Rehabilitation clinics need an upper limb training table for patients recovering from stroke or injury. The seated patient rests a forearm on a powered support and holds a grip. The support moves over a height-adjustable table while the patient follows targets on a screen. It must sense a weak push, then help or resist it. Some patients come in wheelchairs, and some train standing. Staff wipe everything with disinfectant, and drinks get spilled. Patient and therapist each need a stop within reach, and one failed contact must not defeat it.

The maker is a mid-sized equipment builder with assembly, welding and machining. Its suppliers cover castings, forgings, extrusions, pressings, mouldings, formed plastics, rubber, timber, printing and electronics.

| Item | Target or limit |
|---|---|
| Volume | 300 a year |
| Factory cost | 6,000 euros |
| Room space | 1400 wide, 1500 deep, 1800 mm high |
| Mass | 110 kg in all; 50 kg for any unit moved by itself; 13 kg for a loose arm support |
| Work surface height | 720 mm or lower to 900 mm or higher, full travel within 20 s |
| Lift load | 700 N spread over the surface, besides its own weight |
| Wheelchair | 700 mm wide, between the supports |
| Arm movement | 650 mm across, 250 mm deep |
| Guiding force and speed | 20 N, 0.3 m/s |
| Arm | 5 kg resting; 150 N leaning anywhere on the support without damage |
| Screen | 43 inch, 7 kg, VESA 200 x 200, M6 |
| Knock on the screen | 50 N at 1.5 m without tipping |
| Use between charges, if any | 2 h |
| Supply | 230 V, 400 W |
| Standards | IEC 60601-1; finger gaps to ISO 13854 |

The designer's answer:

**What the arm asks of the machine**

Guiding takes only 20 N. Leaning takes 150 N, and at the end of an arm support it becomes a moment. So the layout should carry weight straight down into the table and leave the drives only the guiding force.

| Way to move the arm | At the brief's limits | Verdict |
|---|---|---|
| Crossed rails | 650 travel plus a body of about 310 needs rails near 1 m | Open rails trap fingers and spills; two guided axes cost more |
| Two-link arm from the rear edge | Far corner about 0.48 m away: 150 x 0.48 = 72 N m on its pivot | Heavy joints, swinging links |
| Free unit on omni wheels | Weight goes straight into the table | Chosen |

Three wheels always touch; a fourth would rock on a slightly uneven top. With no rails there is no cable to drag either, so the unit carries a 22.2 V, 3 Ah battery and a radio. Wheels slip, so a camera reads a position code under the clear running surface, and encoders fill in between.

**Getting 20 N from three small wheels**

Even if one 70 mm wheel gave the whole 20 N, it would need 20 x 0.035 = 0.7 N m. The gear motor gives 0.85 N m. An 18-tooth motor pulley would double it but hold the wheel's rim to 0.367 m/s, and a sweep about the shoulder close to the patient needs 0.382 at the far wheel. With 24 teeth the belt runs 1.5:1. That leaves 1.2 N m after losses, and at 133 rpm the rim runs at 0.367 x 24 / 18 = 0.489 m/s.

A motor in line with each axle does not fit. From the near wheels' inner faces to the force sensor there is about 86 mm, and the motor alone is 90 long. Each motor therefore lies beside its wheel seat and drives through the belt. Its bracket slides 6 mm inward to take the belt and 2 outward to tension it.

Grip sets the limit, not torque. The chassis is steel, a ballast fills the room between the near wheels, and a 1.55 kg counterweight arches over the far one. The rollers still need a friction of about 0.65 in the worst direction, by estimate.

The wheels overhang their bearings. These stand 26 apart, so a load on the outer roller row reaches the outer bearing 2.7 times over. At an estimated 180 N on one wheel that is 486 N, and the belt adds about 240 N, of the 1,370 N an F608 bears at rest.

**Feeling a weak push under a leaning patient**

Motor current would hide a light push behind the friction of a 27:1 reduction. A three-axis force sensor stands on the chassis instead, and the whole arm support stands on it. The hub passes the shell with 1.5 mm of air, so nothing bypasses the sensor.

The forearm must turn as the hand moves, so the support swivels freely, 60° each way. Leaning on the nose, 144 mm from the axis, gives 150 x 0.144 = 21.6 N m. Two double-row bearings 25 mm apart take 21.6 / 0.025 = 864 N each, against 4.2 kN static. The 5 mm carrier plate sees about 72 MPa at the hub's edge (17.9 N m on a section 59 wide); 6061-T6 yields near 240.

**Raising the table without filling the knee room**

One central column would stand where the wheelchair goes. Two legs 1000 mm apart leave 910 between their feet.

The forearm lies 106 mm above the running surface, so the surface must go well below desk height. A 360 mm stroke runs from 652 to 1012. Fully raised, both guide levels are still inside the outer tube, 118 apart.

Each leg has a worm gear motor turning a Tr12 x 6 screw at 250 rpm: 25 mm/s, or 14.4 s for the stroke. A 3 mm lead would take 29 s and fail. The lift is rated at 1800 N, against 700 N plus about 385 N for the moving top and the arm unit on it. The 16 glide springs press with 60 N each on both sides, which at a friction of 0.2 adds 384 N. The worms lock themselves, so there is no brake.

Welded tube varies in size. Greased acetal glides run fixed on two sides and sprung on the other two, where they give 0.5 mm before they stop solid. Right down, 25 mm stays between outer leg and motor housing for fingers.

**A screen that does not ride on the table**

A screen on the top would add to the lifted load and shake with it. A separate stand also splits the mass into units that two people can move. Its base is 1000 wide, with levellers 520 apart front to back.

**Making 300 a year**

Cost decides the large covers. Injection tools for a 1200 x 700 tray and a 1000 mm base would be spread over only 300 sets a year, so both are vacuum formed. The unit's shells are moulded: their posts, collars and rebates cannot be formed from sheet. The column is folded from sheet, which needs no extrusion die.

| Pieces | Material | Process | What it asks of the shape |
|---|---|---|---|
| Legs, feet, rails, base tubes | S235 tube | saw, drill, weld | straight cuts, holes from outside |
| Column, rear covers | DC01, 1 and 2 mm | laser, fold | R14 corners, open back |
| Housings, brackets, plates | S235 or DC01 | laser, fold | one thickness each |
| Chassis, counterweight | S235, zinc plated | laser, drill | flat; dowel fits milled |
| Ballast | S235, zinc plated | plasma, drill | flat block |
| Wheel seats | 6061-T6 | mill | one bore for both bearings |
| Axles, spindle | C45 | turn, mill | shoulders and circlip grooves |
| Swivel hub, splash cap | 6061-T6 | turn | round |
| Unit's shells | PC-ABS | mould | 2.5 wall, 3.5° draft |
| Arm cradle; pad | PA6-GF30; foam | mould | slides for strap slots |
| Grip, front panel, camera hood | PA12 | powder print | no tool |
| Table top | plywood, ABS, clear PC | rout, form, cut | bonded layers |

Motors, bearings, belts, wheels, sensor, lift screws, control box, screen and computer are bought.

**Leads, stops and spills**

In the unit, the long leads lie in open saddles and clips and come out upward; the force sensor's lead runs under the control board. None passes over a wheel or belt. The stop button has two contacts, each holding one of two relays in series in the motor supply. The table has its own two-contact stops, so the lift does not depend on the unit. Patient and therapist would have to share a single one, so one sits under the left rim by the handset and one under the right rim toward the back, with their contacts in series. A raised collar round the hub and a cap above it shed spills.

**Building and servicing**

Wheel seats, motors and swivel are built aside and then fitted to the chassis. The chassis drops into the skirt and is held by three screws through acetal skids, leads are plugged in, and the upper shell closes with six screws from below. Splash cap, carrier, cradle, pad and grip follow. One screw frees the grip, and then the pad peels off for washing.

**Check against the brief**

The model does not yet have the unit's second stop button, called for below.

| Target | Verdict |
|---|---|
| Space | Met: 1200 x 1312 x 1589 |
| Mass | Met by estimate: budget 81 kg, pieces add up nearer 91; stand 41, table 39, arm unit 11 |
| Height and time | Height met: 652 to 1012. Time 14.4 s at full speed; to be tested under load with the control box's draw capped |
| Lift load | Met when spread: about 1469 N of 1800, with glide friction |
| Wheelchair | Met: 910 |
| Movement | Met: 710 across, 255 deep at the middle, with 25 mm left free at the rims |
| 20 N | Torque met; grip to be tested |
| 0.3 m/s | Met at 22.2 V: in the hardest move, a sweep about the shoulder 25 mm short of the near rim, the far wheel needs 0.382 of 0.489 m/s. On a nearly empty pack, at 18 V, it has 0.397 m/s and only 4% in hand, so the sweep's speed has to be tested there |
| Arm, 5 kg and 150 N | Open: from about 100 N the unit can tip, as told below. Damage is to be tested; swivel bearings, wheel bearings and carrier hold by calculation |
| Screen fixing | Met: 200 x 200, four M6 reaching 8 mm into the 7 kg screen |
| Screen knock | To be tested; estimated to tip at 70 N |
| 2 h | To be tested; the pack allows 33 W on average |
| Supply | In doubt, even with the control box's draw capped at 240 W. The lift's full current, 230 V x 1.4 A = 322 W, with screen 70, computer 25 and charger 63 W (25.2 V x 2 A at an estimated 80%), would make 480 W; capped, it is 240 + 158 = 398 W, but 402 with a charger of 75%. Charging must pause while the lift runs, or the cap come down. Whether the loaded lift then keeps to 20 s has to be tested |
| ISO 13854 | Not shown at the legs: 25 mm is the limit itself, with nothing for tolerances and weld, so the outer legs must be 3 mm shorter. Nor at the rim, where the gap to the arm unit would close: the controller's stop 25 mm short and the pull held to 20 N are still to be tested, also with a fault |
| IEC 60601-1 | To be tested |
| Stops | Two contacts each: met. One for each person: met for the lift, with a stop under each side rim. Missed for the arm unit, whose one button patient and therapist share. It needs a second on its left flank, with its two contacts in series with the first's. A new place for the charge socket there, and a way for the button's lead past the control board and a nearly full wire saddle, have to be worked out |
| Weak push | To be tested: the least push the sensor tells apart under a leaning arm |
| Disinfectant, spills | Unproven: ABS, PC and PC-ABS can crack under such wipes, so stressed samples must pass a test or other plastics be chosen; a spill on the tray can reach the wheels, and needs a test too |
| Cost | Not costed: quotes must be summed against 6,000 euros; formed covers, folded column and bought drives serve it |

These weak spots stay open:

- About 100 N on the cradle's nose, swivelled 60°, lifts a near wheel (32 N on that wheel x 202 / 65), and 150 N on the elbow end just begins to lift the far one. The skirt, 4 mm up, would then come down on the table. Ballast against 150 N on the nose would add about 3.3 kg and break the 13 kg limit, so the wheels must stand wider, in a larger body. Acetal skids under the skirt's three screws, 1.5 mm up, touch first. The front one stands 21 mm beyond the near wheels and the skirt's edge 41, so the gap must stay under 4 x 21 / 41 = 2.0 mm; it has to be tested.
- 700 N on one front corner would overload that leg: about 930 N of weight plus at least 360 N of glide friction, against 900 N rated. If the buyer expects such loads, the lift must be stronger.
- The forearm cannot go below 758 mm, so small patients need a higher seat. A wheelchair has none: the buyer must be asked whether 758 will do, or the arm unit made lower.
- The drivers let 2 A through, but the motors are rated for 1.5 A. After 3 s the drivers fall back to that. The motors' maker has to confirm this, or the limit be set to 1.5 A.

design.py (build123d, millimetres) builds the pieces and their assembly, and ends with product, the parts list, where each made piece names the folder of its shop programs. Its other words: bodies: what moves as one, the first standing still; joins: how the copies of a body hold; joints: a tree, each at 0 in the pose drawn; stops: copies that meet at the end of a range; couples: gears, screws, belts and cables; cables: drawn only; order: each copy with the way it comes from, and how far; show: about six seconds of the product at work; carries: the load of its use; yearly: how many are made in a year; spec: the ratings, loads, sizes and flows of such a product; drives: what moves each axis; tools: tool points with their payload; unit: two parts of one bought reducer or screw. Part 1 of 4:

FILE: design.py
"""Tabletop upper limb rehabilitation robot: a mobile unit on three omni wheels, a lifting table and a screen stand."""
import math
from functools import cache

from build123d import *


# ---- Table top
TOP_W, TOP_D, TOP_R = 1200, 700, 50
TOP_Z = 746  # the rim's lower edge, at a desk's height
CORE_RECESS, CORE_T, SKIN_T, FILM_T, SURFACE_T = 4, 18, 3, 0.25, 0.75  # layers
RIM_H, RIM_ROUND, RIM_W, RIM_DRAFT = 41, 17, 36, 3
CORE_Z = TOP_Z + CORE_RECESS
SURFACE_Z = CORE_Z + CORE_T + SKIN_T + FILM_T + SURFACE_T
SURFACE_INSET = 43

# ---- Legs and feet
LEG_X = 500
FOOT_L, FOOT_W, FOOT_H, FOOT_WALL, FOOT_Z = 612, 90, 40, 3, 7
CAP_L, CAP_R = 14, 12
LEG, LEG_R, LEG_WALL = 70, 16, 1.5

# ---- Stand; its sizes are measured from the column's middle
STAND_Y = 730
BASE_HALF, BASE_FRONT, BASE_BACK = 500, -372, 232
WAIST_FRONT, WAIST_BACK = -155, 122
LOBE_IN, LOBE_R = 392, 52  # the forward lobes
BASE_Z0, BASE_Z1, BASE_TIP_Z, BASE_DRAFT, BASE_ROUND, COVER_T = 10, 58, 42, 3, 6, 3
LOWER_W, LOWER_D, LOWER_TOP = 205, 90, 560  # height of the step
UPPER_W, UPPER_D, UPPER_TOP = 185, 70, 1450
LOWER_R = UPPER_R = 14
SHELF_W, SHELF_D, SHELF_T, SHELF_R, SHELF_ROUND, SHELF_Z = 535, 135, 8, 12, 2, 475
SCREEN_W, SCREEN_H, SCREEN_T, SCREEN_Z, BEZEL = 966, 542, 20, 1318, 11
SCREEN_DEEP = 45  # with the hump on its back

# ---- Body of the mobile unit, from its middle on the running surface
UNIT_X, UNIT_Y = 21, -15  # where it stands on the table
BODY_FRONT, BODY_BACK, BODY_HALF = -138, 187, 154
FRONT_R, BACK_R, FLANK_ANGLE = 80, 25, 18
SKIRT_Z, PARTING_Z, DECK_Z, RIDGE_Z = 4, 81, 87, 120
RAMP_Y0, RAMP_Y1, RAMP_R, RIDGE_R = 117, 162, 45, 8
SHELL_T, SHELL_DRAFT, SHELL_ROUND = 2.5, 3.5, 3.5
PANEL_W, PANEL_Z = 100, 12
WINDOW_W, WINDOW_H, WINDOW_Z, WINDOW_DEEP = 58, 26, 36, 3
STOP_ALONG, STOP_Z = 23, 45  # on the right flank
POWER_ANGLE, POWER_Z, POWER_BEZEL, POWER_KEY = -26, 60, 20, 17  # a square key, sunk in its frame on the front right corner

# ---- Arm support
CARRIER_Z, CARRIER_T, CARRIER_W = 93, 5, 64
CRADLE_Z = CARRIER_Z + CARRIER_T
CRADLE_NEAR, CRADLE_NOSE, NOSE_T, NOSE_START = -162, 110, 11, 36
CRADLE_T, CRADLE_FLOOR = 3, 8  # the shell alone, and with its pad
TROUGH_NEAR, TROUGH_FAR, TROUGH_LEAN = (52, 32), (28, 11), 20  # half width at the floor and radius of the bilge; the ears lean out
KNEE_H, EAR_H, EAR_Y0, EAR_Y1 = 32, 68, -104, -8
STRAP_Y, STRAP_H, STRAP_L, STRAP_W = -54, 46, 56, 8  # slots for a 50 mm strap
GRIP_Y, GRIP_D, GRIP_BELLY, GRIP_L = 67, 30, 34, 101
GRIP_CAP_W, GRIP_CAP_L, GRIP_CAP_T, GRIP_CAP_SHIFT = 62, 88, 10, -16

# ---- Lift and table frame
STROKE, DROP, LIFT_LEAD = 360, 120, 6  # DROP of the stroke lies below a desk's height: surface 652 to 1012. Tr12 x 6 screws at 250 rpm: 25 mm/s
FOOT_TOP, FOOT_R, CAP_PLUG = FOOT_Z + FOOT_H, 5, 16
CAP_WALL, CAP_PLUG_WALL, CAP_INNER_R = 3, 1.3, 7  # a foot cap's hollow; its other corners are rounded with half the wall
LEVELLER_H, LEVELLER_Y, RIVET_NUT_D = 5.5, 260, 11
LEG_PLATE_T, LEG_BOLTS, ANCHOR_BOLTS = 6, 42, 12
SLEEVE_D, SLEEVE_WALL, SLEEVE_HOLE = 12, 2.5, 12.2
INNER, INNER_R, INNER_WALL = 65, 13.5, 2  # nests 1 inside the outer tube; the step of 2.5 there lets the top come down to a seated elbow
INNER_Z = FOOT_TOP + LEG_PLATE_T + 3 + DROP
GUIDE_LEVELS, SLIDER_L, SLIDER_CLEAR = (12, 130), 20, 1  # above the inner leg's foot; right up, both are still inside the outer leg
GLIDE_D, GLIDE_T, GLIDE_PLAY, GLIDE_SHIFT = 14, 0.9, 0.2, 11  # two to a side, so that the outer tube's weld bead runs between them; the coat makes up their thickness
FIXED_STEM, SPRUNG_STEM, GLIDE_GIVE = (5, 6), (9, 3.5), 0.5  # hole and length; the sprung glides follow the raw tube's size, bow and twist, and stop on the slider under a heavy load
GLIDE_SPRING, GLIDE_WIRE, GLIDE_COILS, GLIDE_FREE, GLIDE_FITTED = 8, 1.2, 3.5, 12.2, 9  # 60 N each
FRAME_T = 3  # sheet of housings and side brackets, also their bend radius
HOUSING_H, HOUSING_W, HOUSING_OUT, HOUSING_IN = 45, 80, 38, 150
HOUSING_Z = CORE_Z - HOUSING_H
FINGER_GAP = 25  # ISO 13854; it stays between outer leg and housing with the lift right down, and takes the weld
LEG_TOP = HOUSING_Z - DROP - FINGER_GAP
FRAME_BOLT_Z, RAIL_BOLTS, END_BOLT_Y = HOUSING_Z + 23, (10, 120), 20
LIFT_MOTOR_H, LIFT_MOTOR_BOLTS = 36, [(50, -18), (50, 18)]
NUT_TUBE_D, NUT_TOP, NUT_L = 22, HOUSING_Z - DROP - 13, 40  # right down, the screw's shoulder meets the nut
SCREW_STOP = NUT_TOP - NUT_L - STROKE + DROP  # right up, a collar on the screw's end meets it
RAIL_L, RAIL_W, RAIL_H, RAIL_WALL, RAIL_R = 1070, 20, 40, 2, 3
RAIL_Y, RAIL_Z, RAIL_TOP_BOLTS, ACCESS_D = (HOUSING_W + RAIL_W) / 2, CORE_Z - RAIL_H / 2, (-300, 0, 300), 12
RAIL_HOLE, RAIL_HOLE_X = 25, 220  # passes the moulded plugs, RJ45 and C7
SIDE_L, SIDE_W, SIDE_H, SIDE_BOLT = 480, 36, 32, (24, 210)
SIDE_FLANGE_R, SIDE_WEB_R = 10, 20
EDGE_BREAK = 0.3  # on the cut edges of rails, brackets and rear covers that a hand meets; it is cut, but not drawn
INSERT_PILOT, INSERT_DEPTH, TOP_BOLT_HOLE = 9, 15, 7.5
CONTROL_BOX, CONTROL_BOX_EARS, BOX_INLET_Y = (220, 70, 36), 122, 16
HANDSET, HANDSET_AT, HANDSET_EARS = (110, 44, 16), (-420, -230), 64  # outside the knees and a wheelchair's arms
TABLE_STOP, TABLE_STOP_Y, TABLE_STOP_BOLTS, GLAND_D, GLAND_L = (26, 60, 28), 150, 44, 10, 8  # the lift's own stop buttons, under the left rim by the handset and under the right rim toward the back
CORD_INLET, CORD_INLET_AT, CORD_INLET_EARS = (44, 50, 26), (450, 170), 31  # the mains cord drops from here, behind the right leg
CLIP_D, CLIP_W, CLIP_T, CLIP_SCREW = 5, 10, 1.2, 10.5
HANDSET_CLIP, MAINS_CLIP, STOP_CLIP, RIGHT_STOP_CLIP = (-300, -185), (350, 100), (-380, -TABLE_STOP_Y), (400, 78)

# ---- Inside the stand
PLATE_Z, PLATE_T, FLANGE_T, STEP_T, COLUMN_T, REAR_T, SCREEN_PLATE_T = 14, 4, 8, 3, 2, 1, 4
COLUMN_Z = PLATE_Z + PLATE_T
UPPER_Z = LOWER_TOP + STEP_T
BEAM, BEAM_Y = (50, 30, 2, 4), 73  # tubes across the base, before and behind the column
RUNNER, RUNNER_X, RUNNER_ENDS = (40, 20, 2, 3), 446, (-295, 185)
BEAM_L = 2 * RUNNER_X - RUNNER[0]
STAND_FEET = [(s * RUNNER_X, y) for s in (-1, 1) for y in (-315, 205)]
PLATE_WINDOW, PLATE_WINDOW_X = (200, 80), 300
BLOCKS, BLOCK_D = [(s * x, y) for s in (-1, 1) for x, y in ((170, -125), (390, -125), (160, 0), (390, 130))], 20
FLANGE_BOLTS = [(x, y) for x in (-75, 0, 75) for y in (-28, 28)]
EARTH_AT, TERMINALS_AT, TERMINAL_BOLTS = (40, 5), (-36, 0), 20
REAR_OPENING, REAR_W, REAR_R, REAR_BOLT_X = 120, 150, 4, 68
LOWER_REAR, UPPER_REAR, REAR_MARGIN = (BASE_Z1 + 1, LOWER_TOP), (UPPER_Z + 3, UPPER_TOP), 25
COVER_EARTH = (40, 85)
INLET_Z, INLET_CUT = 130, (27.5, 47.5)  # IEC 60320 C14 with switch and fuse
COMPUTER_Z, COMPUTER, COMPUTER_VESA = 1145, (114, 114, 38), 100  # VESA 100, M4
AERIAL_Z, AERIAL_HOLE, USB_Z, USB_HOLE = 1065, 12.2, 1000, 22.25  # in the column's left wall
SCREEN_VESA, SCREEN_PLATE, PLATE_BOLTS = 200, 230, (90, 160)  # VESA 200 x 200, M6
LEAD_HOLE, LEAD_BORE, BAY = 70, 60, (70, 50, 22)  # the screen's plugs stand back into the column
PLUGS = {"mains": ((-14, 0), (23, 15.5, 16), (26, 18, 40)), "video": ((14, 8), (14, 4.5, 9), (20, 11, 28))}  # place, nose, body: C13, HDMI A
SHELF_BRACKET_T, SHELF_FLANGE, SHELF_BOLTS, SHELF_BOLT_DROP, NUT_PLATE = 4, (160, 36), (-66, -22, 22, 66), 27, (160, 50, 6)
SHELF_PLATE = (SHELF_W - 60, SHELF_D - 25)
VENT, VENT_PITCH, VENT_ROWS, VENT_OFFSET = (80, 4, 1.5), 9, 7, 110

# ---- Wheel drives; within a drive x runs outward along the axle, y across it
SWIVEL_Y, DRIVE_Y = -34, -25  # the swivel stands under the middle of the forearm; the three axles meet just beyond it
DRIVES = [(90, 180, 1), (210, 128, -1), (330, 128, 1)]  # direction, distance of the wheel, side of the motor: the wheels stand as far out in the body's corners as they fit
WHEEL_X, WHEEL_D, WHEEL_W, ROLLERS, ROLLER_D, ROLLER_L = 110, 70, 25, 5, 12, 24
AXLE_Z, AXLE_D = WHEEL_D / 2, 8
CHASSIS_Z, CHASSIS_T, CHASSIS_INSET = 11, 4, 8.7
CHASSIS_TOP = CHASSIS_Z + CHASSIS_T
SEAT_X, SEAT_L, SEAT_W, SEAT_H = 63, 30, 30, 37
SEAT_SHIFT = -4  # a seat reaches inward past its screws, which parts its bearings against the overhung wheel
SEAT_IN, SEAT_OUT = SEAT_X + SEAT_SHIFT - SEAT_L / 2, SEAT_X + SEAT_SHIFT + SEAT_L / 2
SEAT_BOLTS, SEAT_DOWELS, SEAT_STUDS = (12, 20), 12, 21
DOWEL_SLIP, DOWEL_SLOT, DOWEL_LEAD = 3.03, 4, 0.3  # in the chassis, a hole places a seat by its outer dowel, and a slot of that width aims it by the inner one
BEARING_D, BEARING_W, BEARING_FLANGE, BEARING_FLANGE_D = 22, 7, 1.5, 25  # F608 in 22 H7
BEARING_LANDS, SHIELD_SINK = (12.5, 19), 0.3  # the shields lie between the lands of its two rings
SHAFT_PLAY, DOWEL_PRESS, LASER_PLAY, BOND_PLAY, WELD_PLAY = 0.02, 0.02, 0.4, 0.3, 0.4  # on the diameter or width
COLLAR_X = SEAT_OUT + BEARING_FLANGE
CLIP_X = SEAT_IN - BEARING_FLANGE
COLLAR_D, PULLEY_X, AXLE_IN, AXLE_OUT = 10.4, 77, 40, 122
AXLE_GROOVE, AXLE_FLAT = (7.6, 0.9), 0.5  # DIN 471 8 x 0.8
KEY_W, KEY_L, KEY_DEEP, KEY_X = 2, 10, 1.2, 103  # DIN 6885 A 2 x 2
BELT_PITCH, BELT_TEETH, BELT_W, BIG_TEETH, SMALL_TEETH, BELT_CENTRES = 3, 63, 9, 36, 24, 49.17  # HTD 189-3M-9
BELT_SLACKEN, BELT_TIGHTEN = 6, 2  # a bracket's travel; the belt clears the small pulley's flange at 4.9
PULLEY_HUB, PULLEY_FLANGE, PULLEY_FACE = 7.5, 1.2, 10.3
PULLEY_L = PULLEY_HUB + 2 * PULLEY_FLANGE + PULLEY_FACE
BELT_X = PULLEY_X + PULLEY_HUB + PULLEY_FLANGE + PULLEY_FACE / 2
MOTOR_X, MOTOR_Z, MOTOR_D, MOTOR_L, MOTOR_PILOT, MOTOR_BOLTS, MOTOR_SHAFT = 79, 42, 36, 90, 22, 28, 25  # the small pulley's flange turns 1.3 clear of the motor screws' heads
MOTOR_Y = math.sqrt(BELT_CENTRES**2 - (MOTOR_Z - AXLE_Z) ** 2)
BRACKET_T, BRACKET_W, BRACKET_FOOT, BRACKET_BOLT, MOTOR_HOLE = 2.5, 38, 30, (-18, 11), 3.2
WELL, NOTCH_X, NOTCH_W = (29, 56), PULLEY_X + PULLEY_HUB, 62  # the chassis ends before the large pulley's flanges, so that the belt slips on from below
WEIGHT, WEIGHT_Y, WEIGHT_ARCH, WEIGHT_BOLT_X = (126, 93, 25), 165, 76, 50  # arches over the far wheel, and holds it down against the elbow
BALLAST_T, BALLAST_FRONT, BALLAST_CLEAR, BALLAST_R = 30, -126, 31, 3
BALLAST_WING, BALLAST_BOLTS = [(76, -18), (37, -18), (37, 21), (10, 21)], [(-50, -105), (50, -105)]  # its outline passes a near drive's seat and motor
BALLAST_TOP = CHASSIS_TOP + BALLAST_T

# ---- Force sensor and swivel
SENSOR_D, SENSOR_H, SENSOR_BOLTS, PILOT_D = 50, 26, 36, 16  # four M5 and a pilot on each face
SENSOR_Z = CHASSIS_TOP  # right on the chassis, which leaves the height under the deck to the bearings
SPINDLE_Z = SENSOR_Z + SENSOR_H
SPINDLE_FLANGE, SPINDLE_SHOULDER, SHOULDER_D, SPINDLE_D, SPINDLE_L = 7, 11.5, 22, 20, 49.5
SWIVEL_BORE, SWIVEL_W, SPACER_L = 32, 10, 15  # two double-row 3804 in 32 H7, set well apart for a patient who leans on the cradle's end
SWIVEL_Z = SPINDLE_Z + SPINDLE_SHOULDER
SWIVEL_TOP = SWIVEL_Z + 2 * SWIVEL_W + SPACER_L
SPINDLE_GROOVE, HUB_GROOVE, CLIP_GROOVE_W = 19, 33.7, 1.3  # DIN 471 20, DIN 472 32
HUB_D, HUB_Z, HUB_MOUTH, HUB_BOLTS, HUB_GAP = 50, 49, 29, 41, 1.5
SWIVEL, PIN_CIRCLE, PIN_DEEP, ARC_W, ARC_DEEP = 60, 41, 6, 5, 4
MAGNET_SEAT, MAGNET_D, MAGNET_H, MAGNET_FLAT, MAGNET_PLAY = 49, 57, 8, 1, 0.1  # the angle chip on the control board's edge gets 95 mT at mid swivel and 53 at its ends; it needs 40
MAGNET_Z = 66  # at the angle chip's level
UPSTAND_H, UPSTAND_T = 3, 1.7  # the deck rises round the hub, under a cap that turns with it, so that spills run off outside
SPLASH_D, SPLASH_BORE, SPLASH_T, SPLASH_GAP = 64, 60, 1.5, 1.5
HUB_TOP = CARRIER_Z - SPLASH_T
CARRIER_ENDS, CRADLE_BOLTS = (CRADLE_NEAR, CRADLE_NOSE - 12), [(x, y) for x in (-13, 13) for y in (-133, 15)]
SPRUE_D, SPRUE_RELIEF = 4.5, 8  # the stub of the cradle's sprue stands free in a hole in the carrier, on the swivel's axis
CORE_D, SPIGOT_D, SPIGOT_L = 22, 14, 6
CORE_DOWEL, CORE_DOWEL_IN, GRIP_SCREW_Z = 8.5, 4, 14  # the dowel clocks the core, and a screw on the far side holds the grip

# ---- Shell fixings, battery, camera and boards
FRONT_POSTS = [(s * x, y) for s in (-1, 1) for x, y in ((78, -121), (118, 10))]
RIDGE_POSTS = [(-68, 165), (68, 165)]
SKIRT_BOLTS = [(0, -110), (-78, 115), (84, 100)]
SKID_D, SKID_SINK, SKID_FLOOR, SKID_GAP = 8.8, 6, 2, 1.5  # one under each skirt screw, all outside the triangle of the wheels
FRONT_POST_L, RIDGE_POST_L, INSERT_L = 60, 90, 5
LIP_H, LIP_IN, PANEL_GAP, WINDOW_T = 2, 1.45, 0.3, 1
BATTERY, BATTERY_AT = (70, 39, 58), (54, 86)
CLAMP_T, CLAMP_W, CLAMP_FOOT, CLAMP_BOLTS, FOAM_T, FOAM_SQUEEZE = 1.5, 26, 53, (94, 14), 3, 1
RESISTOR, RESISTOR_AT, RESISTOR_BOLTS = (60, 30, 13), (-93, 59), 70  # along the left flank; the chassis takes its heat
CAMERA_Y, CAMERA_Z, HOOD_W, HOOD_BOLT, CAMERA_BOLTS = 62, 60, 33, (22, 11), 26
SADDLE, SADDLE_AT, SADDLE_FLOOR, SADDLE_STANDOFF = (16, 8, 9), (25, 12), 2, 20  # its room for the leads; its place within a near drive
WALL_CLIP, WALL_CLIP_Z, WALL_CLIP_X, WALL_CLIP_ANGLE, BUTTON_LEAD = (10, 12, 1), 72, 68, -58, 3  # two hold the power button's lead to the wall, clear of the wheel
BOARD_T, BOARD_STANDOFF, POWER_STANDOFF, CONTROL_STANDOFF = 1.6, 10, 6, 50
DRIVER, DRIVER_SHIFT = (54, 52), 2
DRIVER_HOLES = [(-DRIVER_SHIFT, s * SEAT_STUDS / 2) for s in (-1, 1)]
DRIVER_SOCKETS = {"power": (-21, 21), "motor": (-10.5, 21), "sensors": (11, 21), "link": (13, -21)}
CONTROL, CONTROL_AT, CONTROL_HOLES = (104, 46), (-38, 19.5), [(-41, 17), (10, 1), (46, -6), (46, 17)]
CONTROL_SOCKETS = {"link 1": (37, 18.5), "link 2": (0, -18), "link 3": (25, -13), "sensor": (37.5, 2.5), "camera": (26, 18.5), "power": (7, 18.5)}
POWER, POWER_AT = (76, 60), (0, -95)
POWER_HOLES = [(x, y) for x in (-33, 33) for y in (-25, 25)]
POWER_SOCKETS = {"battery": (17, 24), "charger": (-32, 8), "brake": (-31, -1), "button": (33.5, 1), "stop": (30.5, 9), "drive 1": (4, 25.5), "drive 2": (-13, 17.5), "drive 3": (-2, 17.5),
                 "control": (-14, 26)}

# ---- Thrust ball bearing 51100 under each lift motor
THRUST_BORE = 10  # bore of the shaft washer
THRUST_OD = 24  # outside diameter of the housing washer
THRUST_H = 9  # height
THRUST_HB = 11  # bore of the housing washer, clear of the shaft
THRUST_R = 0.3  # smallest corner radius of the washers
THRUST_BALL = 4.762  # ball diameter
THRUST_N = 10  # balls


# ======== Helpers
UP = (Align.CENTER, Align.CENTER, Align.MIN)
DOWN = (Align.CENTER, Align.CENTER, Align.MAX)


def sin(angle):
    return math.sin(math.radians(angle))


def cos(angle):
    return math.cos(math.radians(angle))


def tan(angle):
    return math.tan(math.radians(angle))


def polar(radius, angle):
    return radius * cos(angle), radius * sin(angle)


def circle_of(diameter, count=4, start=45):
    return [polar(diameter / 2, start + k * 360 / count) for k in range(count)]


def corners(w, h, x=0, y=0):
    return [(x + i * w / 2, y + j * h / 2) for i in (-1, 1) for j in (-1, 1)]


def rounded_outline(points):
    """A face through points (x, y) or (x, y, corner radius)."""
    with BuildSketch(mode=Mode.PRIVATE) as outline:
        with BuildLine():
            Polyline([p[:2] for p in points], close=True)
        make_face()
        for p in points:
            if len(p) > 2 and p[2]:
                fillet(outline.vertices().sort_by_distance((p[0], p[1], 0))[0], p[2])
    face = outline.sketch.face()
    return face if face.normal_at().Z > 0 else -face


def both_sides(points):
    """The right half of an outline, with its mirror image."""
    return points + [(-p[0], *p[1:]) for p in points[::-1]]


# ======== Outer forms
FLANK = (BODY_HALF - FRONT_R) * cos(FLANK_ANGLE) + (BODY_FRONT + FRONT_R) * sin(FLANK_ANGLE) + FRONT_R  # from the middle to a flank


def body_plan(inset=0.0):
    """The unit's rounded triangle, as at the parting line."""
    ends = ((BODY_FRONT + inset, FRONT_R), (BODY_BACK - inset, BACK_R))
    return rounded_outline(both_sides([((FLANK - inset - y * sin(FLANK_ANGLE)) / cos(FLANK_ANGLE), y, r - inset) for y, r in ends]))


def lean(z):
    """How far the skirt's wall stands in from the parting line at height z."""
    return (PARTING_Z - z) * tan(SHELL_DRAFT)


@cache
def skirt_form(wall=0.0):
    with BuildPart() as form:
        extrude(Pos(0, 0, PARTING_Z) * -body_plan(wall), amount=PARTING_Z - SKIRT_Z - wall, taper=SHELL_DRAFT)
        fillet(form.edges().group_by(Axis.Z)[0], SHELL_ROUND - wall)
    return form.part


@cache
def lid_form(wall=0.0):
    slope = math.atan2(RIDGE_Z - DECK_Z, RAMP_Y1 - RAMP_Y0)
    shift = wall * math.tan(slope / 2)
    side = [(BODY_FRONT - 5, PARTING_Z), (BODY_BACK + 5, PARTING_Z), (BODY_BACK + 5, RIDGE_Z - wall), (RAMP_Y1 + shift, RIDGE_Z - wall, RIDGE_R - wall), (RAMP_Y0 + shift, DECK_Z - wall, RAMP_R + wall), (BODY_FRONT - 5, DECK_Z - wall)]
    with BuildPart() as form:
        extrude(Pos(0, 0, PARTING_Z) * body_plan(wall), amount=RIDGE_Z - PARTING_Z + 5, taper=SHELL_DRAFT)
        extrude(Plane.YZ * rounded_outline(side), amount=BODY_HALF + 5, both=True, mode=Mode.INTERSECT)
        walls = [e for f in form.faces() if abs(f.normal_at().Z - sin(SHELL_DRAFT)) < 0.01 for e in f.edges()]
        fillet([e for e in set(walls) if walls.count(e) == 1 and e.center().Z > PARTING_Z + 1], SHELL_ROUND - wall)
    return form.part


@cache
def trough(wall=0.0):
    """The cradle as a filled boat that stands higher than its ears; with wall, the room inside it."""
    top, ends = EAR_H + 10, ((CRADLE_NEAR - 20, TROUGH_NEAR), (CRADLE_NOSE + 2, TROUGH_FAR))
    plan = rounded_outline(both_sides([(110, CRADLE_NEAR - 10 - wall), (110, EAR_Y1 + 10), (24, CRADLE_NOSE, 22)]))
    with BuildPart() as form:
        for y, (half, r) in ends:
            x = half - wall * tan(45 - TROUGH_LEAN / 2)
            with BuildSketch(Plane.XZ.offset(-y)):
                add(rounded_outline(both_sides([(x, wall, r - wall), (x + (top - wall) * tan(TROUGH_LEAN), top)])))
        loft(ruled=True)
        extrude(Pos(0, 0, -1) * (Face(plan.outer_wire().offset_2d(-wall)) if wall else plan), amount=top + 2, dir=(0, 0, 1), taper=-3, mode=Mode.INTERSECT)
    return form.part


def ears():
    """The cradle's outline from the side, drawn across it."""
    side = [(CRADLE_NEAR, -1), (CRADLE_NOSE + 5, -1), (CRADLE_NOSE + 5, NOSE_T), (EAR_Y1 + 17, NOSE_T, 22), (EAR_Y1 + 4, EAR_H, 28), (EAR_Y0 - 4, EAR_H, 22), (CRADLE_NEAR + 2, KNEE_H - 4, 25)]
    with BuildPart() as form:
        extrude(Plane.YZ * rounded_outline(side), amount=100, both=True)
    return form.part


def strap_slots():
    with BuildPart() as slots:
        with BuildSketch(Plane.YZ):
            with Locations((STRAP_Y, STRAP_H)):
                RectangleRounded(STRAP_L, STRAP_W, 2.5)
        extrude(amount=120, both=True)
    return slots.part


@cache
def top_form(wall=0.0):
    """The tray, filled: its outside, or with wall its inside."""
    floor, crest = CORE_RECESS + CORE_T + SKIN_T - wall, RIM_H - wall
    inner_slope = 25
    with BuildPart() as form:
        with BuildSketch():
            RectangleRounded(TOP_W - 2 * wall, TOP_D - 2 * wall, TOP_R - wall)
        extrude(amount=crest, taper=RIM_DRAFT)
        fillet(form.edges().group_by(Axis.Z)[-1], RIM_ROUND - wall)
        inset = RIM_W - wall * tan(45 - inner_slope / 2)
        with BuildSketch(Plane.XY.offset(floor)):
            RectangleRounded(TOP_W - 2 * inset, TOP_D - 2 * inset, TOP_R - inset + 6)
        extrude(amount=RIM_H, taper=-inner_slope, mode=Mode.SUBTRACT)
        fillet([e for e in form.faces().sort_by(Axis.Z)[-1].inner_wires()[0].edges()], 12 - wall)
        fillet(form.faces().filter_by(Plane.XY).sort_by(Axis.Z)[1].edges(), 5 + wall)
    return form.part


def cap_form():
    """The rounded end of a foot."""
    with BuildPart() as form:
        with BuildSketch():
            RectangleRounded(FOOT_W, FOOT_H, FOOT_R)
        extrude(amount=CAP_L + 1, taper=1)
        extrude(Plane.XZ * rounded_outline(both_sides([(FOOT_W / 2 + 0.1, 0), (FOOT_W / 2 + 0.1, CAP_L, CAP_R)])), amount=FOOT_H, both=True, mode=Mode.INTERSECT)
    return form.part


def base_plan(inset=0.0):
    half = [(LOBE_IN - 62, WAIST_FRONT, 95), (LOBE_IN + 4, BASE_FRONT, LOBE_R), (BASE_HALF, BASE_FRONT, LOBE_R), (BASE_HALF, BASE_BACK, 42), (LOBE_IN - 16, BASE_BACK, 36), (LOBE_IN - 72, WAIST_BACK, 110)]
    plan = rounded_outline(both_sides(half))
    return Face(plan.outer_wire().offset_2d(-inset)) if inset else plan


@cache
def base_form(wall=0.0):
    """The stand's base, filled; its forward lobes fall toward their tips."""
    high, tip = BASE_Z1 - BASE_Z0 - wall, BASE_TIP_Z - BASE_Z0 - wall
    side = [(BASE_FRONT - 10, 0), (BASE_BACK + 10, 0), (BASE_BACK + 10, high), (WAIST_FRONT - 45, high, 600 - wall), (BASE_FRONT - 10, tip)]
    with BuildPart() as form:
        extrude(base_plan(wall), amount=high + 2, dir=(0, 0, 1), taper=BASE_DRAFT)
        extrude(Plane.YZ * rounded_outline(side), amount=BASE_HALF + 5, both=True, mode=Mode.INTERSECT)
        walls = [e for f in form.faces() if abs(f.normal_at().Z - sin(BASE_DRAFT)) < 0.01 for e in f.edges()]
        fillet([e for e in set(walls) if walls.count(e) == 1 and e.center().Z > 1], BASE_ROUND - wall)
    return form.part


def holes(points, d, z, depth=None, plane=Plane.XY):
    """Holes down from height z of a plane; without a depth, right through."""
    with Locations(*[plane.location * Pos(x, y, z) for x, y in points]):
        Cylinder(d / 2, depth or 400, align=DOWN if depth else Align.CENTER, mode=Mode.SUBTRACT)


def countersinks(points, d, z, plane=Plane.XY):
    """Clearance holes for ISO 10642 screws."""
    holes(points, CLEARANCE[d], z, plane=plane)
    with Locations(*[plane.location * Pos(x, y, z) for x, y in points]):
        Cone(0, 1.12 * d, 1.12 * d, align=DOWN, mode=Mode.SUBTRACT)


def turn(profile):
    """Revolves (radius, z) points about Z."""
    revolve(Plane.XZ * rounded_outline(profile), Axis.Z)


def turned(profile):
    with BuildPart() as part:
        turn(profile)
    return part.part


def box_tube(w, h, wall, r):
    with BuildSketch(mode=Mode.PRIVATE) as section:
        RectangleRounded(w, h, r)
        RectangleRounded(w - 2 * wall, h - 2 * wall, r - wall, mode=Mode.SUBTRACT)
    return section.sketch


def angle_section(a, b, t):
    """Bent sheet: the outer corner at the origin, legs a along x and b along y, inner radius t."""
    i, j = math.copysign(t, a), math.copysign(t, b)
    return rounded_outline([(0, 0, 2 * t), (a, 0), (a, j), (i, j, t), (i, b), (0, b)])


def placed(place, points):
    return [tuple((place * Pos(x, y)).position)[:2] for x, y in points]


def in_drives(points):
    """Points of one wheel drive, in all three."""
    return [p for place, side in zip(DRIVE_FRAMES, SIDE) for p in placed(place, [(x, side * y) for x, y in points])]


def moved(points, by):
    return [(x + by[0], y + by[1]) for x, y in points]


def on_wall(angle, reach, along, z):
    """A place on the skirt's wall, with z pointing out of it."""
    return Rot(0, 0, angle) * Pos(reach - lean(z), along, z) * Rot(0, 90 + SHELL_DRAFT, 0)


CLEARANCE = {3: 3.4, 4: 4.5, 5: 5.5, 6: 6.6, 8: 9}
CLINCH = {4: 5.4, 6: 8.7}  # holes for self-clinching nuts
FROM_BELOW = Plane(origin=(0, 0, 0), x_dir=(1, 0, 0), z_dir=(0, 0, -1))
FROM_BEHIND = Plane(origin=(0, 0, 0), x_dir=(-1, 0, 0), z_dir=(0, 1, 0))
BUTTON_PAD, BUTTON_HOLE, SOCKET_HOLE = 3.7, 16.25, 12.2
STOP_PLACE = on_wall(FLANK_ANGLE, FLANK, STOP_ALONG, STOP_Z)
SOCKET_PLACE = on_wall(180 - FLANK_ANGLE, FLANK, -STOP_ALONG, STOP_Z)  # charge socket
CORNER = Pos(BODY_HALF - FRONT_R, BODY_FRONT + FRONT_R)
POWER_PLACE = CORNER * on_wall(POWER_ANGLE, FRONT_R, 0, POWER_Z)
PANEL_PLACE = Pos(0, BODY_FRONT, PARTING_Z) * Rot(90 + SHELL_DRAFT, 0, 0)
SWIVEL_PLACE = Pos(0, SWIVEL_Y)
DRIVE_FRAMES = [Pos(0, DRIVE_Y) * Rot(0, 0, angle) * Pos(distance - WHEEL_X, 0) for angle, distance, _ in DRIVES]
SIDE = [side for *_, side in DRIVES]
BATTERY_PLACE, RESISTOR_PLACE = Pos(*BATTERY_AT) * Rot(0, 0, 90), Pos(*RESISTOR_AT) * Rot(0, 0, 90 - FLANK_ANGLE)
SADDLE_PLACES = [DRIVE_FRAMES[k] * Pos(SADDLE_AT[0], SIDE[k] * SADDLE_AT[1]) for k in (1, 2)]
WALL_CLIP_PLACES = [place * Pos(0, 0, -SHELL_T) * Rot(180, 0, 0) for place in (on_wall(-90, -BODY_FRONT, WALL_CLIP_X, WALL_CLIP_Z), CORNER * on_wall(WALL_CLIP_ANGLE, FRONT_R - 0.15, 0, WALL_CLIP_Z))]
CLAMP_HOLES = placed(BATTERY_PLACE, corners(*CLAMP_BOLTS))
RESISTOR_HOLES = [(s * RESISTOR_BOLTS / 2, 0) for s in (-1, 1)]
WEIGHT_HOLES = [(s * WEIGHT_BOLT_X, 0) for s in (-1, 1)]
HUB_HOLES = placed(SWIVEL_PLACE, circle_of(HUB_BOLTS))
HOOD_HOLES = [(s * HOOD_BOLT[0], HOOD_BOLT[1]) for s in (-1, 1)]
CAMERA_HOLES = [(s * CAMERA_BOLTS / 2, s * CAMERA_BOLTS / 2) for s in (-1, 1)]
BRACKET_HOLES = [(BRACKET_BOLT[0], s * BRACKET_BOLT[1]) for s in (-1, 1)]
DOWEL_HOLES = [(s * SEAT_DOWELS / 2, 0) for s in (-1, 1)]
STUD_HOLES = [(0, s * SEAT_STUDS / 2) for s in (-1, 1)]
CHASSIS_TAPS = SKIRT_BOLTS + CLAMP_HOLES + moved(HOOD_HOLES, (0, CAMERA_Y)) + moved(CONTROL_HOLES, CONTROL_AT) + placed(RESISTOR_PLACE, RESISTOR_HOLES)
BALLAST_TAPS = moved(POWER_HOLES, POWER_AT) + [p for place in SADDLE_PLACES for p in placed(place, [(0, 0)])]
CHASSIS_SLOTS, CHASSIS_DOWELS = [in_drives(moved([dowel], (SEAT_X, 0))) for dowel in DOWEL_HOLES]
ANCHOR_HOLES = [(0, s * ANCHOR_BOLTS / 2) for s in (-1, 1)]
RAIL_SIDE_BOLTS = [s * (LEG_X - x) for s in (-1, 1) for x in RAIL_BOLTS]
RAIL_INSERTS = [(x, s * RAIL_Y) for s in (-1, 1) for x in RAIL_TOP_BOLTS]
SIDE_INSERTS = corners(2 * (LEG_X + HOUSING_OUT + SIDE_BOLT[0]), 2 * SIDE_BOLT[1])
BOX_SCREWS = [(x + s * ears, y) for (x, y), ears in (((0, 0), CONTROL_BOX_EARS), (HANDSET_AT, HANDSET_EARS), (CORD_INLET_AT, CORD_INLET_EARS)) for s in (-1, 1)]
CLIPS = [HANDSET_CLIP, MAINS_CLIP, STOP_CLIP, RIGHT_STOP_CLIP]
CLIP_SCREWS = moved(CLIPS, (0, CLIP_SCREW))
TABLE_STOP_HOLES = [(0, s * TABLE_STOP_BOLTS / 2) for s in (-1, 1)]
TERMINAL_HOLES = moved([(s * TERMINAL_BOLTS, 0) for s in (-1, 1)], TERMINALS_AT)


# ======== Mobile unit: shells
SKIRT_HOLES, WELLS = FRONT_POSTS + RIDGE_POSTS + SKIRT_BOLTS, [place * Pos(WHEEL_X, 0) for place in DRIVE_FRAMES]


def skirt_openings():
    """What opens downward: screw sinks, wheel wells and the camera's port."""
    with BuildPart() as openings:
        with Locations(*[(x, y, SKIRT_Z) for x, y in SKIRT_HOLES]):
            Cone(4.7, 4.5, CHASSIS_Z - SKIRT_Z - SHELL_T, align=UP)
        with BuildSketch(Plane.XY.offset(SKIRT_Z)):
            with Locations(*WELLS):
                RectangleRounded(WELL[0] + 0.5, WELL[1] + 0.5, 3.2)
        extrude(amount=CHASSIS_Z - SKIRT_Z - 0.5, taper=1.5)
        with Locations((0, CAMERA_Y, SKIRT_Z)):
            Cone(12, 11.9, SHELL_T, align=UP)
    return openings.part


def hub_opening():
    r, low, high = HUB_D / 2 + HUB_GAP, DECK_Z - SHELL_T, DECK_Z + UPSTAND_H
    return SWIVEL_PLACE * turned([(0, low), (r, low), (r + 0.1, high), (0, high)])


def make_skirt(drilled=True):
    with BuildPart() as skirt:
        add(skirt_form())
        add(skirt_form(SHELL_T), mode=Mode.SUBTRACT)
        extrude(Pos(0, 0, PARTING_Z) * -body_plan(LIP_IN - 0.25), amount=LIP_H + 0.2, taper=SHELL_DRAFT, mode=Mode.SUBTRACT)  # rebate for the shell's lip
        seats = POWER_PLACE * Rot(0, 0, -90)  # flats for the button and its nut
        extrude(seats * rounded_outline(both_sides([(POWER_BEZEL / 2 + 1.2, POWER_Z - PARTING_Z + 0.2), (POWER_BEZEL / 2 + 0.5, POWER_BEZEL / 2 + 0.5)])), amount=-1.2)
        extrude(seats * Pos(0, 0, -BUTTON_PAD) * rounded_outline(both_sides([(14, -14), (15.5, POWER_Z - 4.5)])), amount=2)
        with Locations(*[(x, y, SKIRT_Z + 1) for x, y in SKIRT_HOLES]):
            Cone(7.3, 6.9, CHASSIS_Z - SKIRT_Z - 1, align=UP)
        holes(SKIRT_HOLES, CLEARANCE[3], CHASSIS_Z, 5)
        with BuildSketch(Plane.XY.offset(SKIRT_Z + 1)):  # lint collars round the wheels
            with Locations(*WELLS):
                RectangleRounded(WELL[0] + 4.4, WELL[1] + 4.4, 5.2)
        extrude(amount=CHASSIS_Z - SKIRT_Z - 1.5, taper=1.5)
        add(skirt_openings(), mode=Mode.SUBTRACT)
        notch = both_sides([(PANEL_W / 2 - 1, PANEL_Z), (PANEL_W / 2, PARTING_Z + 1)])
        extrude(Plane.XZ.offset(-BODY_FRONT + 2) * rounded_outline(notch), amount=-12, mode=Mode.SUBTRACT)
        if drilled:
            for place, d in ((STOP_PLACE, BUTTON_HOLE), (POWER_PLACE, BUTTON_HOLE), (SOCKET_PLACE, SOCKET_HOLE)):
                holes([(0, 0)], d, 2, 8, Plane(place))
    return skirt.part


def make_upper_shell():
    with BuildPart() as shell:
        add(lid_form())
        add(lid_form(SHELL_T), mode=Mode.SUBTRACT)
        extrude(Pos(0, 0, PARTING_Z) * -(body_plan(LIP_IN) - body_plan(SHELL_T)).face(), amount=LIP_H)
        with Locations((0, SWIVEL_Y, DECK_Z)):  # upstand round the swivel hub
            Cone(HUB_D / 2 + HUB_GAP + UPSTAND_T + 0.2, HUB_D / 2 + HUB_GAP + UPSTAND_T, UPSTAND_H, align=UP)
        add(hub_opening(), mode=Mode.SUBTRACT)
        for posts, length, roof in ((FRONT_POSTS, FRONT_POST_L, DECK_Z), (RIDGE_POSTS, RIDGE_POST_L, RIDGE_Z - 0.6)):
            z = CHASSIS_TOP + length
            with Locations(*[(x, y, z) for x, y in posts]):
                Cone(3.8, 4.1, roof - z - 1, align=UP)
            holes(posts, 4, z + INSERT_L, INSERT_L)  # for M3 heat-set inserts
            with Locations(*[(x, y, z + INSERT_L) for x, y in posts]):
                Cone(2, 1.8, roof - SHELL_T - z - INSERT_L, align=UP, mode=Mode.SUBTRACT)
    return shell.part


def make_front_panel():
    """Lies in the skirt's notch; its flange stands behind the wall, the chassis and the shell's lip keep it there."""
    low, window = PANEL_Z - PARTING_Z, (0, WINDOW_Z - PARTING_Z)
    with BuildPart() as panel:
        extrude(rounded_outline(both_sides([(PANEL_W / 2 - 1 - PANEL_GAP, low), (PANEL_W / 2 - PANEL_GAP, -0.1)])), amount=-SHELL_T)
        with Locations((0, -LIP_H - 0.4, 0.2 - LIP_IN)):
            Box(2 * PANEL_W, 5, 5, align=(Align.CENTER, Align.MIN, Align.MAX), mode=Mode.SUBTRACT)
        extrude(Pos(0, 0, -SHELL_T) * rounded_outline(both_sides([(PANEL_W / 2 + 5, low - 4, 3), (PANEL_W / 2 + 5, -5, 3)])), amount=-1.6)
        with BuildSketch(Plane.XY.offset(-SHELL_T)):
            with Locations(window):
                RectangleRounded(WINDOW_W + 4, WINDOW_H + 4, 4)
        extrude(amount=SHELL_T - WINDOW_DEEP - WINDOW_T - 1.6)
        with BuildSketch():
            with Locations(window):
                RectangleRounded(WINDOW_W, WINDOW_H, 2)
        extrude(amount=-WINDOW_DEEP - WINDOW_T, mode=Mode.SUBTRACT)
    return panel.part


def make_window():
    """Covers the type label."""
    with BuildPart() as window:
        with BuildSketch():
            RectangleRounded(WINDOW_W - 0.6, WINDOW_H - 0.6, 2)
        extrude(amount=WINDOW_T)
    return window.part


SKID_H = CHASSIS_Z - SHELL_T - SKID_GAP


def make_skid():
    """Stands in a skirt screw's sink, and touches the table before the skirt does when the unit tilts."""
    with BuildPart() as skid:
        turn([(0, 0), (SKID_D / 2, 0, 0.5), (SKID_D / 2, SKID_H), (0, SKID_H)])
        holes([(0, 0)], CLEARANCE[3], 0)
        holes([(0, 0)], SKID_SINK, SKID_H - SKID_FLOOR, SKID_H - SKID_FLOOR)
    return skid.part


# ======== Mobile unit: chassis and drives
def dowel_slots():
    """Each lies along its axle, and takes up the scatter of the distance between a seat's two dowels."""
    with BuildSketch(mode=Mode.PRIVATE) as slots:
        with Locations(*[Pos(spot) * Rot(0, 0, angle) for spot, (angle, *_) in zip(CHASSIS_SLOTS, DRIVES)]):
            SlotOverall(DOWEL_SLOT, DOWEL_SLIP)
    return slots.sketch


def make_chassis():
    """Steel, since its weight presses the wheels onto the table."""
    with BuildPart() as chassis:
        with BuildSketch() as plan:
            add(body_plan(CHASSIS_INSET))
            with Locations(*[place * Pos(NOTCH_X + 50, 0) for place in DRIVE_FRAMES]):
                RectangleRounded(100, NOTCH_W, 4, mode=Mode.SUBTRACT)
            fillet([plan.vertices().sort_by_distance((x, y, 0))[0] for x, y in in_drives([(NOTCH_X + 50, s * NOTCH_W / 2) for s in (-1, 1)])], 2)
            with Locations((0, BODY_FRONT)):  # passes the window's frame
                RectangleRounded(WINDOW_W + 12, 2 * CHASSIS_INSET + 3, 1, mode=Mode.SUBTRACT)
            with Locations((0, CAMERA_Y)):  # passes the camera's hood
                RectangleRounded(HOOD_W + 1, HOOD_W + 1, 3, mode=Mode.SUBTRACT)
            for place, side in zip(DRIVE_FRAMES, SIDE):  # the brackets slide here to take and tension the belts
                with Locations(*[place * Pos(x, side * y) for x, y in moved(BRACKET_HOLES, (MOTOR_X, MOTOR_Y + (BELT_TIGHTEN - BELT_SLACKEN) / 2))]):
                    SlotCenterToCenter(BELT_SLACKEN + BELT_TIGHTEN, CLEARANCE[4], rotation=90, mode=Mode.SUBTRACT)
        extrude(amount=CHASSIS_T)
        extrude(dowel_slots(), amount=CHASSIS_T, mode=Mode.SUBTRACT)
        holes(CHASSIS_DOWELS, DOWEL_SLIP, 0)
        chamfer([e for mouth in chassis.faces().sort_by(Axis.Z)[-1].inner_wires() if mouth.length < math.pi * DOWEL_SLOT for e in mouth.edges()], DOWEL_LEAD)
        holes([(0, SWIVEL_Y)], PILOT_D + LASER_PLAY, 0)
        holes(placed(SWIVEL_PLACE, circle_of(SENSOR_BOLTS)), CLEARANCE[5], 0)
        holes(in_drives(corners(*SEAT_BOLTS, x=SEAT_X)), CLEARANCE[4], 0)
        holes(moved(WEIGHT_HOLES, (0, WEIGHT_Y)) + BALLAST_BOLTS, CLEARANCE[6], 0)
        holes(FRONT_POSTS + RIDGE_POSTS, CLEARANCE[3], 0)
        holes(CHASSIS_TAPS, 3, 0)
    return chassis.part


WEIGHT_TAP = 16


def make_counterweight():
    """Lies flat; y is the height above the chassis."""
    w, h, t = WEIGHT
    with BuildPart() as weight:
        with BuildSketch():
            add(rounded_outline(both_sides([(w / 2, 0), (w / 2, h, 8)])))
            with Locations((0, AXLE_Z - CHASSIS_TOP)):
                Circle(WEIGHT_ARCH / 2, mode=Mode.SUBTRACT)
                Rectangle(WEIGHT_ARCH, h, align=(Align.CENTER, Align.MAX), mode=Mode.SUBTRACT)
        extrude(amount=t)
        holes(moved(WEIGHT_HOLES, (0, t / 2)), 6, 0, WEIGHT_TAP, Plane.XZ)
    return weight.part


BALLAST_TAP = 9

def make_ballast():
    """Lies on the chassis round the force sensor, and carries the power board and the harness."""
    wing = placed(DRIVE_FRAMES[2], BALLAST_WING)
    with BuildPart() as ballast:
        with BuildSketch() as plan:
            add(rounded_outline(both_sides([(wing[0][0], BALLAST_FRONT), *wing])))
            with Locations(SWIVEL_PLACE):
                Circle(BALLAST_CLEAR, mode=Mode.SUBTRACT)
            fillet(plan.vertices(), BALLAST_R)
        extrude(amount=BALLAST_T)
        holes(BALLAST_BOLTS, 6, WEIGHT_TAP, WEIGHT_TAP)
        holes(BALLAST_TAPS, 3, BALLAST_T, BALLAST_TAP)
    return ballast.part


SEAT_TAP, SEAT_DOWEL_DEEP, STUD_TAP, SEAT_LEAD = 11, 6, 8, 0.3


def make_wheel_seat():
    height = AXLE_Z - CHASSIS_TOP
    with BuildPart() as seat:
        with BuildSketch():
            with Locations((SEAT_SHIFT, 0)):
                RectangleRounded(SEAT_L, SEAT_W, 2)
        extrude(amount=SEAT_H)
        holes([(0, height)], BEARING_D, 0, plane=Plane.YZ)
        chamfer(seat.edges().filter_by(GeomType.CIRCLE).group_by(SortBy.RADIUS)[-1], SEAT_LEAD)
        holes(corners(*SEAT_BOLTS), 4, 0, SEAT_TAP, FROM_BELOW)
        holes(DOWEL_HOLES, 3 - DOWEL_PRESS, 0, SEAT_DOWEL_DEEP, FROM_BELOW)
        holes(STUD_HOLES, 3, SEAT_H, STUD_TAP)
    return seat.part


AXLE_TAP, FLAT_X = 12, (PULLEY_X + 1, PULLEY_X + PULLEY_HUB)


def make_axle():
    """z is the drive's x."""
    r, (groove, wide) = (AXLE_D - SHAFT_PLAY) / 2, AXLE_GROOVE
    with BuildPart() as axle:
        turn([(0, AXLE_IN), (r - 0.4, AXLE_IN), (r, AXLE_IN + 0.4), (r, CLIP_X - wide), (groove / 2, CLIP_X - wide), (groove / 2, CLIP_X), (r, CLIP_X), (r, COLLAR_X),
              (COLLAR_D / 2, COLLAR_X), (COLLAR_D / 2, PULLEY_X), (r, PULLEY_X), (r, AXLE_OUT - 0.4), (r - 0.4, AXLE_OUT), (0, AXLE_OUT)])
        holes([(0, 0)], 4, AXLE_OUT, AXLE_TAP)
        with Locations((AXLE_D / 2 - AXLE_FLAT, 0, FLAT_X[0])):
            Box(2, AXLE_D, FLAT_X[1] - FLAT_X[0], align=(Align.MIN, Align.CENTER, Align.MIN), mode=Mode.SUBTRACT)
        with BuildSketch(Plane.YZ.offset(AXLE_D / 2 - KEY_DEEP)):
            with Locations((0, KEY_X)):
                SlotOverall(KEY_L, KEY_W, rotation=90)
        extrude(amount=2, mode=Mode.SUBTRACT)
    return axle.part


def make_motor_bracket():
    height = MOTOR_Z - CHASSIS_TOP
    with BuildPart() as bracket:
        extrude(Plane.XZ * Pos(BRACKET_T, 0) * angle_section(-BRACKET_FOOT - BRACKET_T, height + BRACKET_W / 2, BRACKET_T), amount=BRACKET_W / 2, both=True)
        fillet(bracket.edges().filter_by(Axis.X).group_by(Axis.Z)[-1], 10)
        holes([(0, height)], MOTOR_PILOT + LASER_PLAY, 0, plane=Plane.YZ)
        holes(moved(circle_of(MOTOR_BOLTS), (0, height)), MOTOR_HOLE, 0, plane=Plane.YZ)
        holes(BRACKET_HOLES, CLINCH[4], 0)
    return bracket.part


COUNTERBORE, SPINDLE_SINK_D, SPINDLE_SINK, PILOT_L = 9.5, 10.5, 3, 2.5


def make_spindle():
    r, s, p, groove = SENSOR_D / 2, (SPINDLE_D - SHAFT_PLAY) / 2, PILOT_D / 2, SWIVEL_TOP - SPINDLE_Z
    with BuildPart() as spindle:
        turn([(0, PILOT_L), (p, PILOT_L), (p, 0.4), (p + 0.4, 0), (r - 0.5, 0), (r, 0.5), (r, SPINDLE_FLANGE - 0.5), (r - 0.5, SPINDLE_FLANGE), (SHOULDER_D / 2, SPINDLE_FLANGE),
              (SHOULDER_D / 2, SPINDLE_SHOULDER), (s, SPINDLE_SHOULDER), (s, groove), (SPINDLE_GROOVE / 2, groove), (SPINDLE_GROOVE / 2, groove + CLIP_GROOVE_W),
              (s, groove + CLIP_GROOVE_W), (s, SPINDLE_L - 0.5), (s - 0.5, SPINDLE_L), (0, SPINDLE_L)])
        holes(circle_of(SENSOR_BOLTS), CLEARANCE[5], 0)
        holes(circle_of(SENSOR_BOLTS), SPINDLE_SINK_D, SPINDLE_FLANGE, SPINDLE_SINK)
        holes([(0, PIN_CIRCLE / 2)], 4 - DOWEL_PRESS, 0)
    return spindle.part


HUB_H, HUB_TAP, MAGNET_SHOULDER = HUB_TOP - HUB_Z, 13, MAGNET_Z + MAGNET_H - HUB_Z
ARC_HALF = SWIVEL - math.degrees((ARC_W - 4) / PIN_CIRCLE)


def make_swivel_hub():
    r, seat, b, groove, shoulder = HUB_D / 2, MAGNET_SEAT / 2, SWIVEL_BORE / 2, SWIVEL_Z - HUB_Z, SWIVEL_TOP - HUB_Z
    with BuildPart() as hub:
        turn([(b + 0.5, 0), (seat - 0.5, 0), (seat, 0.5), (seat, MAGNET_SHOULDER), (r, MAGNET_SHOULDER), (r, HUB_H - 0.5), (r - 0.5, HUB_H), (HUB_MOUTH / 2, HUB_H), (HUB_MOUTH / 2, shoulder), (b, shoulder), (b, groove),
              (HUB_GROOVE / 2, groove), (HUB_GROOVE / 2, groove - CLIP_GROOVE_W), (b, groove - CLIP_GROOVE_W), (b, 0.5)])
        holes(circle_of(HUB_BOLTS), 4, HUB_H, HUB_TAP)
        with BuildSketch():  # the stop pin runs here
            SlotArc(Edge.make_circle(PIN_CIRCLE / 2, start_angle=90 - ARC_HALF, end_angle=90 + ARC_HALF), ARC_W)
        extrude(amount=ARC_DEEP, mode=Mode.SUBTRACT)
        with Locations((0, MAGNET_FLAT - seat)):  # clocks the magnet, so that a pole faces the chip at mid swivel
            Box(HUB_D, 2 * MAGNET_FLAT, MAGNET_SHOULDER, align=(Align.CENTER, Align.MAX, Align.MIN), mode=Mode.SUBTRACT)
    return hub.part


SPLASH_H = CARRIER_Z - DECK_Z - SPLASH_GAP


def make_splash_cap():
    """Clamped between hub and carrier; it shuts the hub and hangs over the deck's upstand without touching it."""
    r, b = SPLASH_D / 2, SPLASH_BORE / 2
    with BuildPart() as cap:
        turn([(0, 0), (b, 0), (b, SPLASH_T - SPLASH_H), (r, SPLASH_T - SPLASH_H), (r, SPLASH_T - 0.5), (r - 0.5, SPLASH_T), (0, SPLASH_T)])
        holes(circle_of(HUB_BOLTS), CLEARANCE[4], 0)
    return cap.part


SPACER_D = SWIVEL_BORE - 0.1


def make_bearing_spacer():
    with BuildPart() as spacer:
        Cylinder(SPACER_D / 2, SPACER_L, align=UP)
        holes([(0, 0)], HUB_MOUTH, 0)
    return spacer.part


CLAMP_H, CLAMP_TAB, CLAMP_PLAY = BATTERY[2] + FOAM_T - FOAM_SQUEEZE, (30, 14), 0.8
TRAY_LIP, BATTERY_Z = 9, CHASSIS_TOP + CLAMP_T


def make_battery_tray():
    """Its lips locate the pack's foot."""
    t, d = CLAMP_T, BATTERY[1] / 2 + CLAMP_PLAY
    with BuildPart() as tray:
        extrude(Plane.YZ * rounded_outline(both_sides([(d + t, 0, 2 * t), (d + t, TRAY_LIP), (d, TRAY_LIP), (d, t, t)])), amount=CLAMP_FOOT, both=True)
        holes(corners(*CLAMP_BOLTS), CLEARANCE[3], 0)
    return tray.part


def make_battery_clamp():
    """A strap over the pack, with a tab before and behind it."""
    t, w, d = CLAMP_T, BATTERY[0] / 2 + CLAMP_PLAY, BATTERY[1] / 2 + CLAMP_PLAY
    strap = [(w, CLAMP_H, t), (w, 0, 2 * t), (CLAMP_FOOT, 0), (CLAMP_FOOT, t), (w + t, t, t), (w + t, CLAMP_H + t, 2 * t)]
    tabs = [(d, CLAMP_H, t), (d, CLAMP_H - CLAMP_TAB[1]), (d + t, CLAMP_H - CLAMP_TAB[1]), (d + t, CLAMP_H + t, 2 * t)]
    with BuildPart() as clamp:
        extrude(Plane.XZ * rounded_outline(both_sides(strap)), amount=CLAMP_W / 2, both=True)
        extrude(Plane.YZ * rounded_outline(both_sides(tabs)), amount=CLAMP_TAB[0] / 2, both=True)
        holes(corners(*CLAMP_BOLTS), 4, 0)
    return clamp.part


def make_battery_foam():
    with BuildPart() as foam:
        with BuildSketch():
            RectangleRounded(BATTERY[0] - 8, CLAMP_W, 2)
        extrude(amount=FOAM_T)
    return foam.part


HOOD_FOOT = 4


def make_camera_hood():
    height = CAMERA_Z - CHASSIS_TOP
    with BuildPart() as hood:
        with BuildSketch(Plane.XY.offset(SKIRT_Z + SHELL_T + 1 - CHASSIS_TOP)):
            RectangleRounded(HOOD_W, HOOD_W, 3)
        extrude(amount=CAMERA_Z - SKIRT_Z - SHELL_T - 1)
        with BuildSketch():
            with Locations((0, HOOD_BOLT[1])):
                RectangleRounded(2 * HOOD_BOLT[0] + 10, HOOD_W - 2 * HOOD_BOLT[1], 2.9)
        extrude(amount=HOOD_FOOT)
        holes([(0, 0)], HOOD_W - 4, 0)
        holes(HOOD_HOLES, CLEARANCE[3], 0)
        holes(CAMERA_HOLES, 1.8, height, 8)
    return hood.part


def bare_board(size, points):
    with BuildPart() as board:
        with BuildSketch():
            RectangleRounded(*size, 2)
        extrude(amount=BOARD_T)
        holes(points, 3.2, 0)
    return board.part


def make_driver_board():
    return bare_board(DRIVER, DRIVER_HOLES)


def make_control_board():
    return bare_board(CONTROL, CONTROL_HOLES)


def make_power_board():
    return bare_board(POWER, POWER_HOLES)


# ======== Arm support
def make_carrier():
    with BuildPart() as carrier:
        extrude(rounded_outline(both_sides([(CARRIER_W / 2, CARRIER_ENDS[0], 3), (CARRIER_W / 2 - 4, CARRIER_ENDS[1], 14)])), amount=CARRIER_T)
        countersinks(HUB_HOLES, 4, CARRIER_T)
        countersinks([(0, -GRIP_Y)], 6, 0, FROM_BELOW)
        holes([(0, GRIP_Y + CORE_DOWEL)], 3 - DOWEL_PRESS, 0)
        holes(CRADLE_BOLTS, 4, 0)
        holes([(0, SWIVEL_Y)], SPRUE_RELIEF, 0)
    return carrier.part


CORE_HOLE, GRIP_PLAY, DRAFT = CORE_D + 0.4, 0.15, 0.6


def make_cradle():
    with BuildPart() as cradle:
        add(trough())
        add(trough(CRADLE_T), mode=Mode.SUBTRACT)
        add(ears(), mode=Mode.INTERSECT)
        add(strap_slots(), mode=Mode.SUBTRACT)
        holes([(0, GRIP_Y)], CORE_HOLE, 0)
        countersinks(CRADLE_BOLTS, 4, CRADLE_T)
        holes(HUB_HOLES, COUNTERBORE, 0)  # with the pad off, the whole arm support comes off through these
    return cradle.part


def make_pad():
    """Lines the cradle, and fills its nose under the hand."""
    with BuildPart() as hollow:
        add(trough(CRADLE_FLOOR))
        split(bisect_by=Plane((0, NOSE_START, NOSE_T), z_dir=(0, -1, 1)))
    with BuildPart() as pad:
        add(trough(CRADLE_T))
        add(ears(), mode=Mode.INTERSECT)
        add(hollow.part, mode=Mode.SUBTRACT)
        add(strap_slots(), mode=Mode.SUBTRACT)
        holes([(0, GRIP_Y)], CORE_HOLE, 0)
    return pad.part


CORE_L, CORE_TAP, CORE_DOWEL_DEEP, GRIP_SCREW_TAP, GRIP_SCREW_SEAT = NOSE_T + GRIP_L, 18, 5, 14, GRIP_D / 2


def make_grip_core():
    r, s, top = CORE_D / 2, SPIGOT_D / 2, CORE_L + SPIGOT_L
    with BuildPart() as core:
        turn([(0, 0), (r - 0.5, 0), (r, 0.5), (r, CORE_L - 1), (r - 1, CORE_L), (s, CORE_L), (s, top - 0.5), (s - 0.5, top), (0, top)])
        holes([(0, 0)], 6, 0, CORE_TAP, FROM_BELOW)
        holes([(0, -CORE_DOWEL)], 3, 0, CORE_DOWEL_DEEP, FROM_BELOW)
        holes([(0, NOSE_T + GRIP_SCREW_Z)], 4, r, GRIP_SCREW_TAP, FROM_BEHIND)
    return core.part
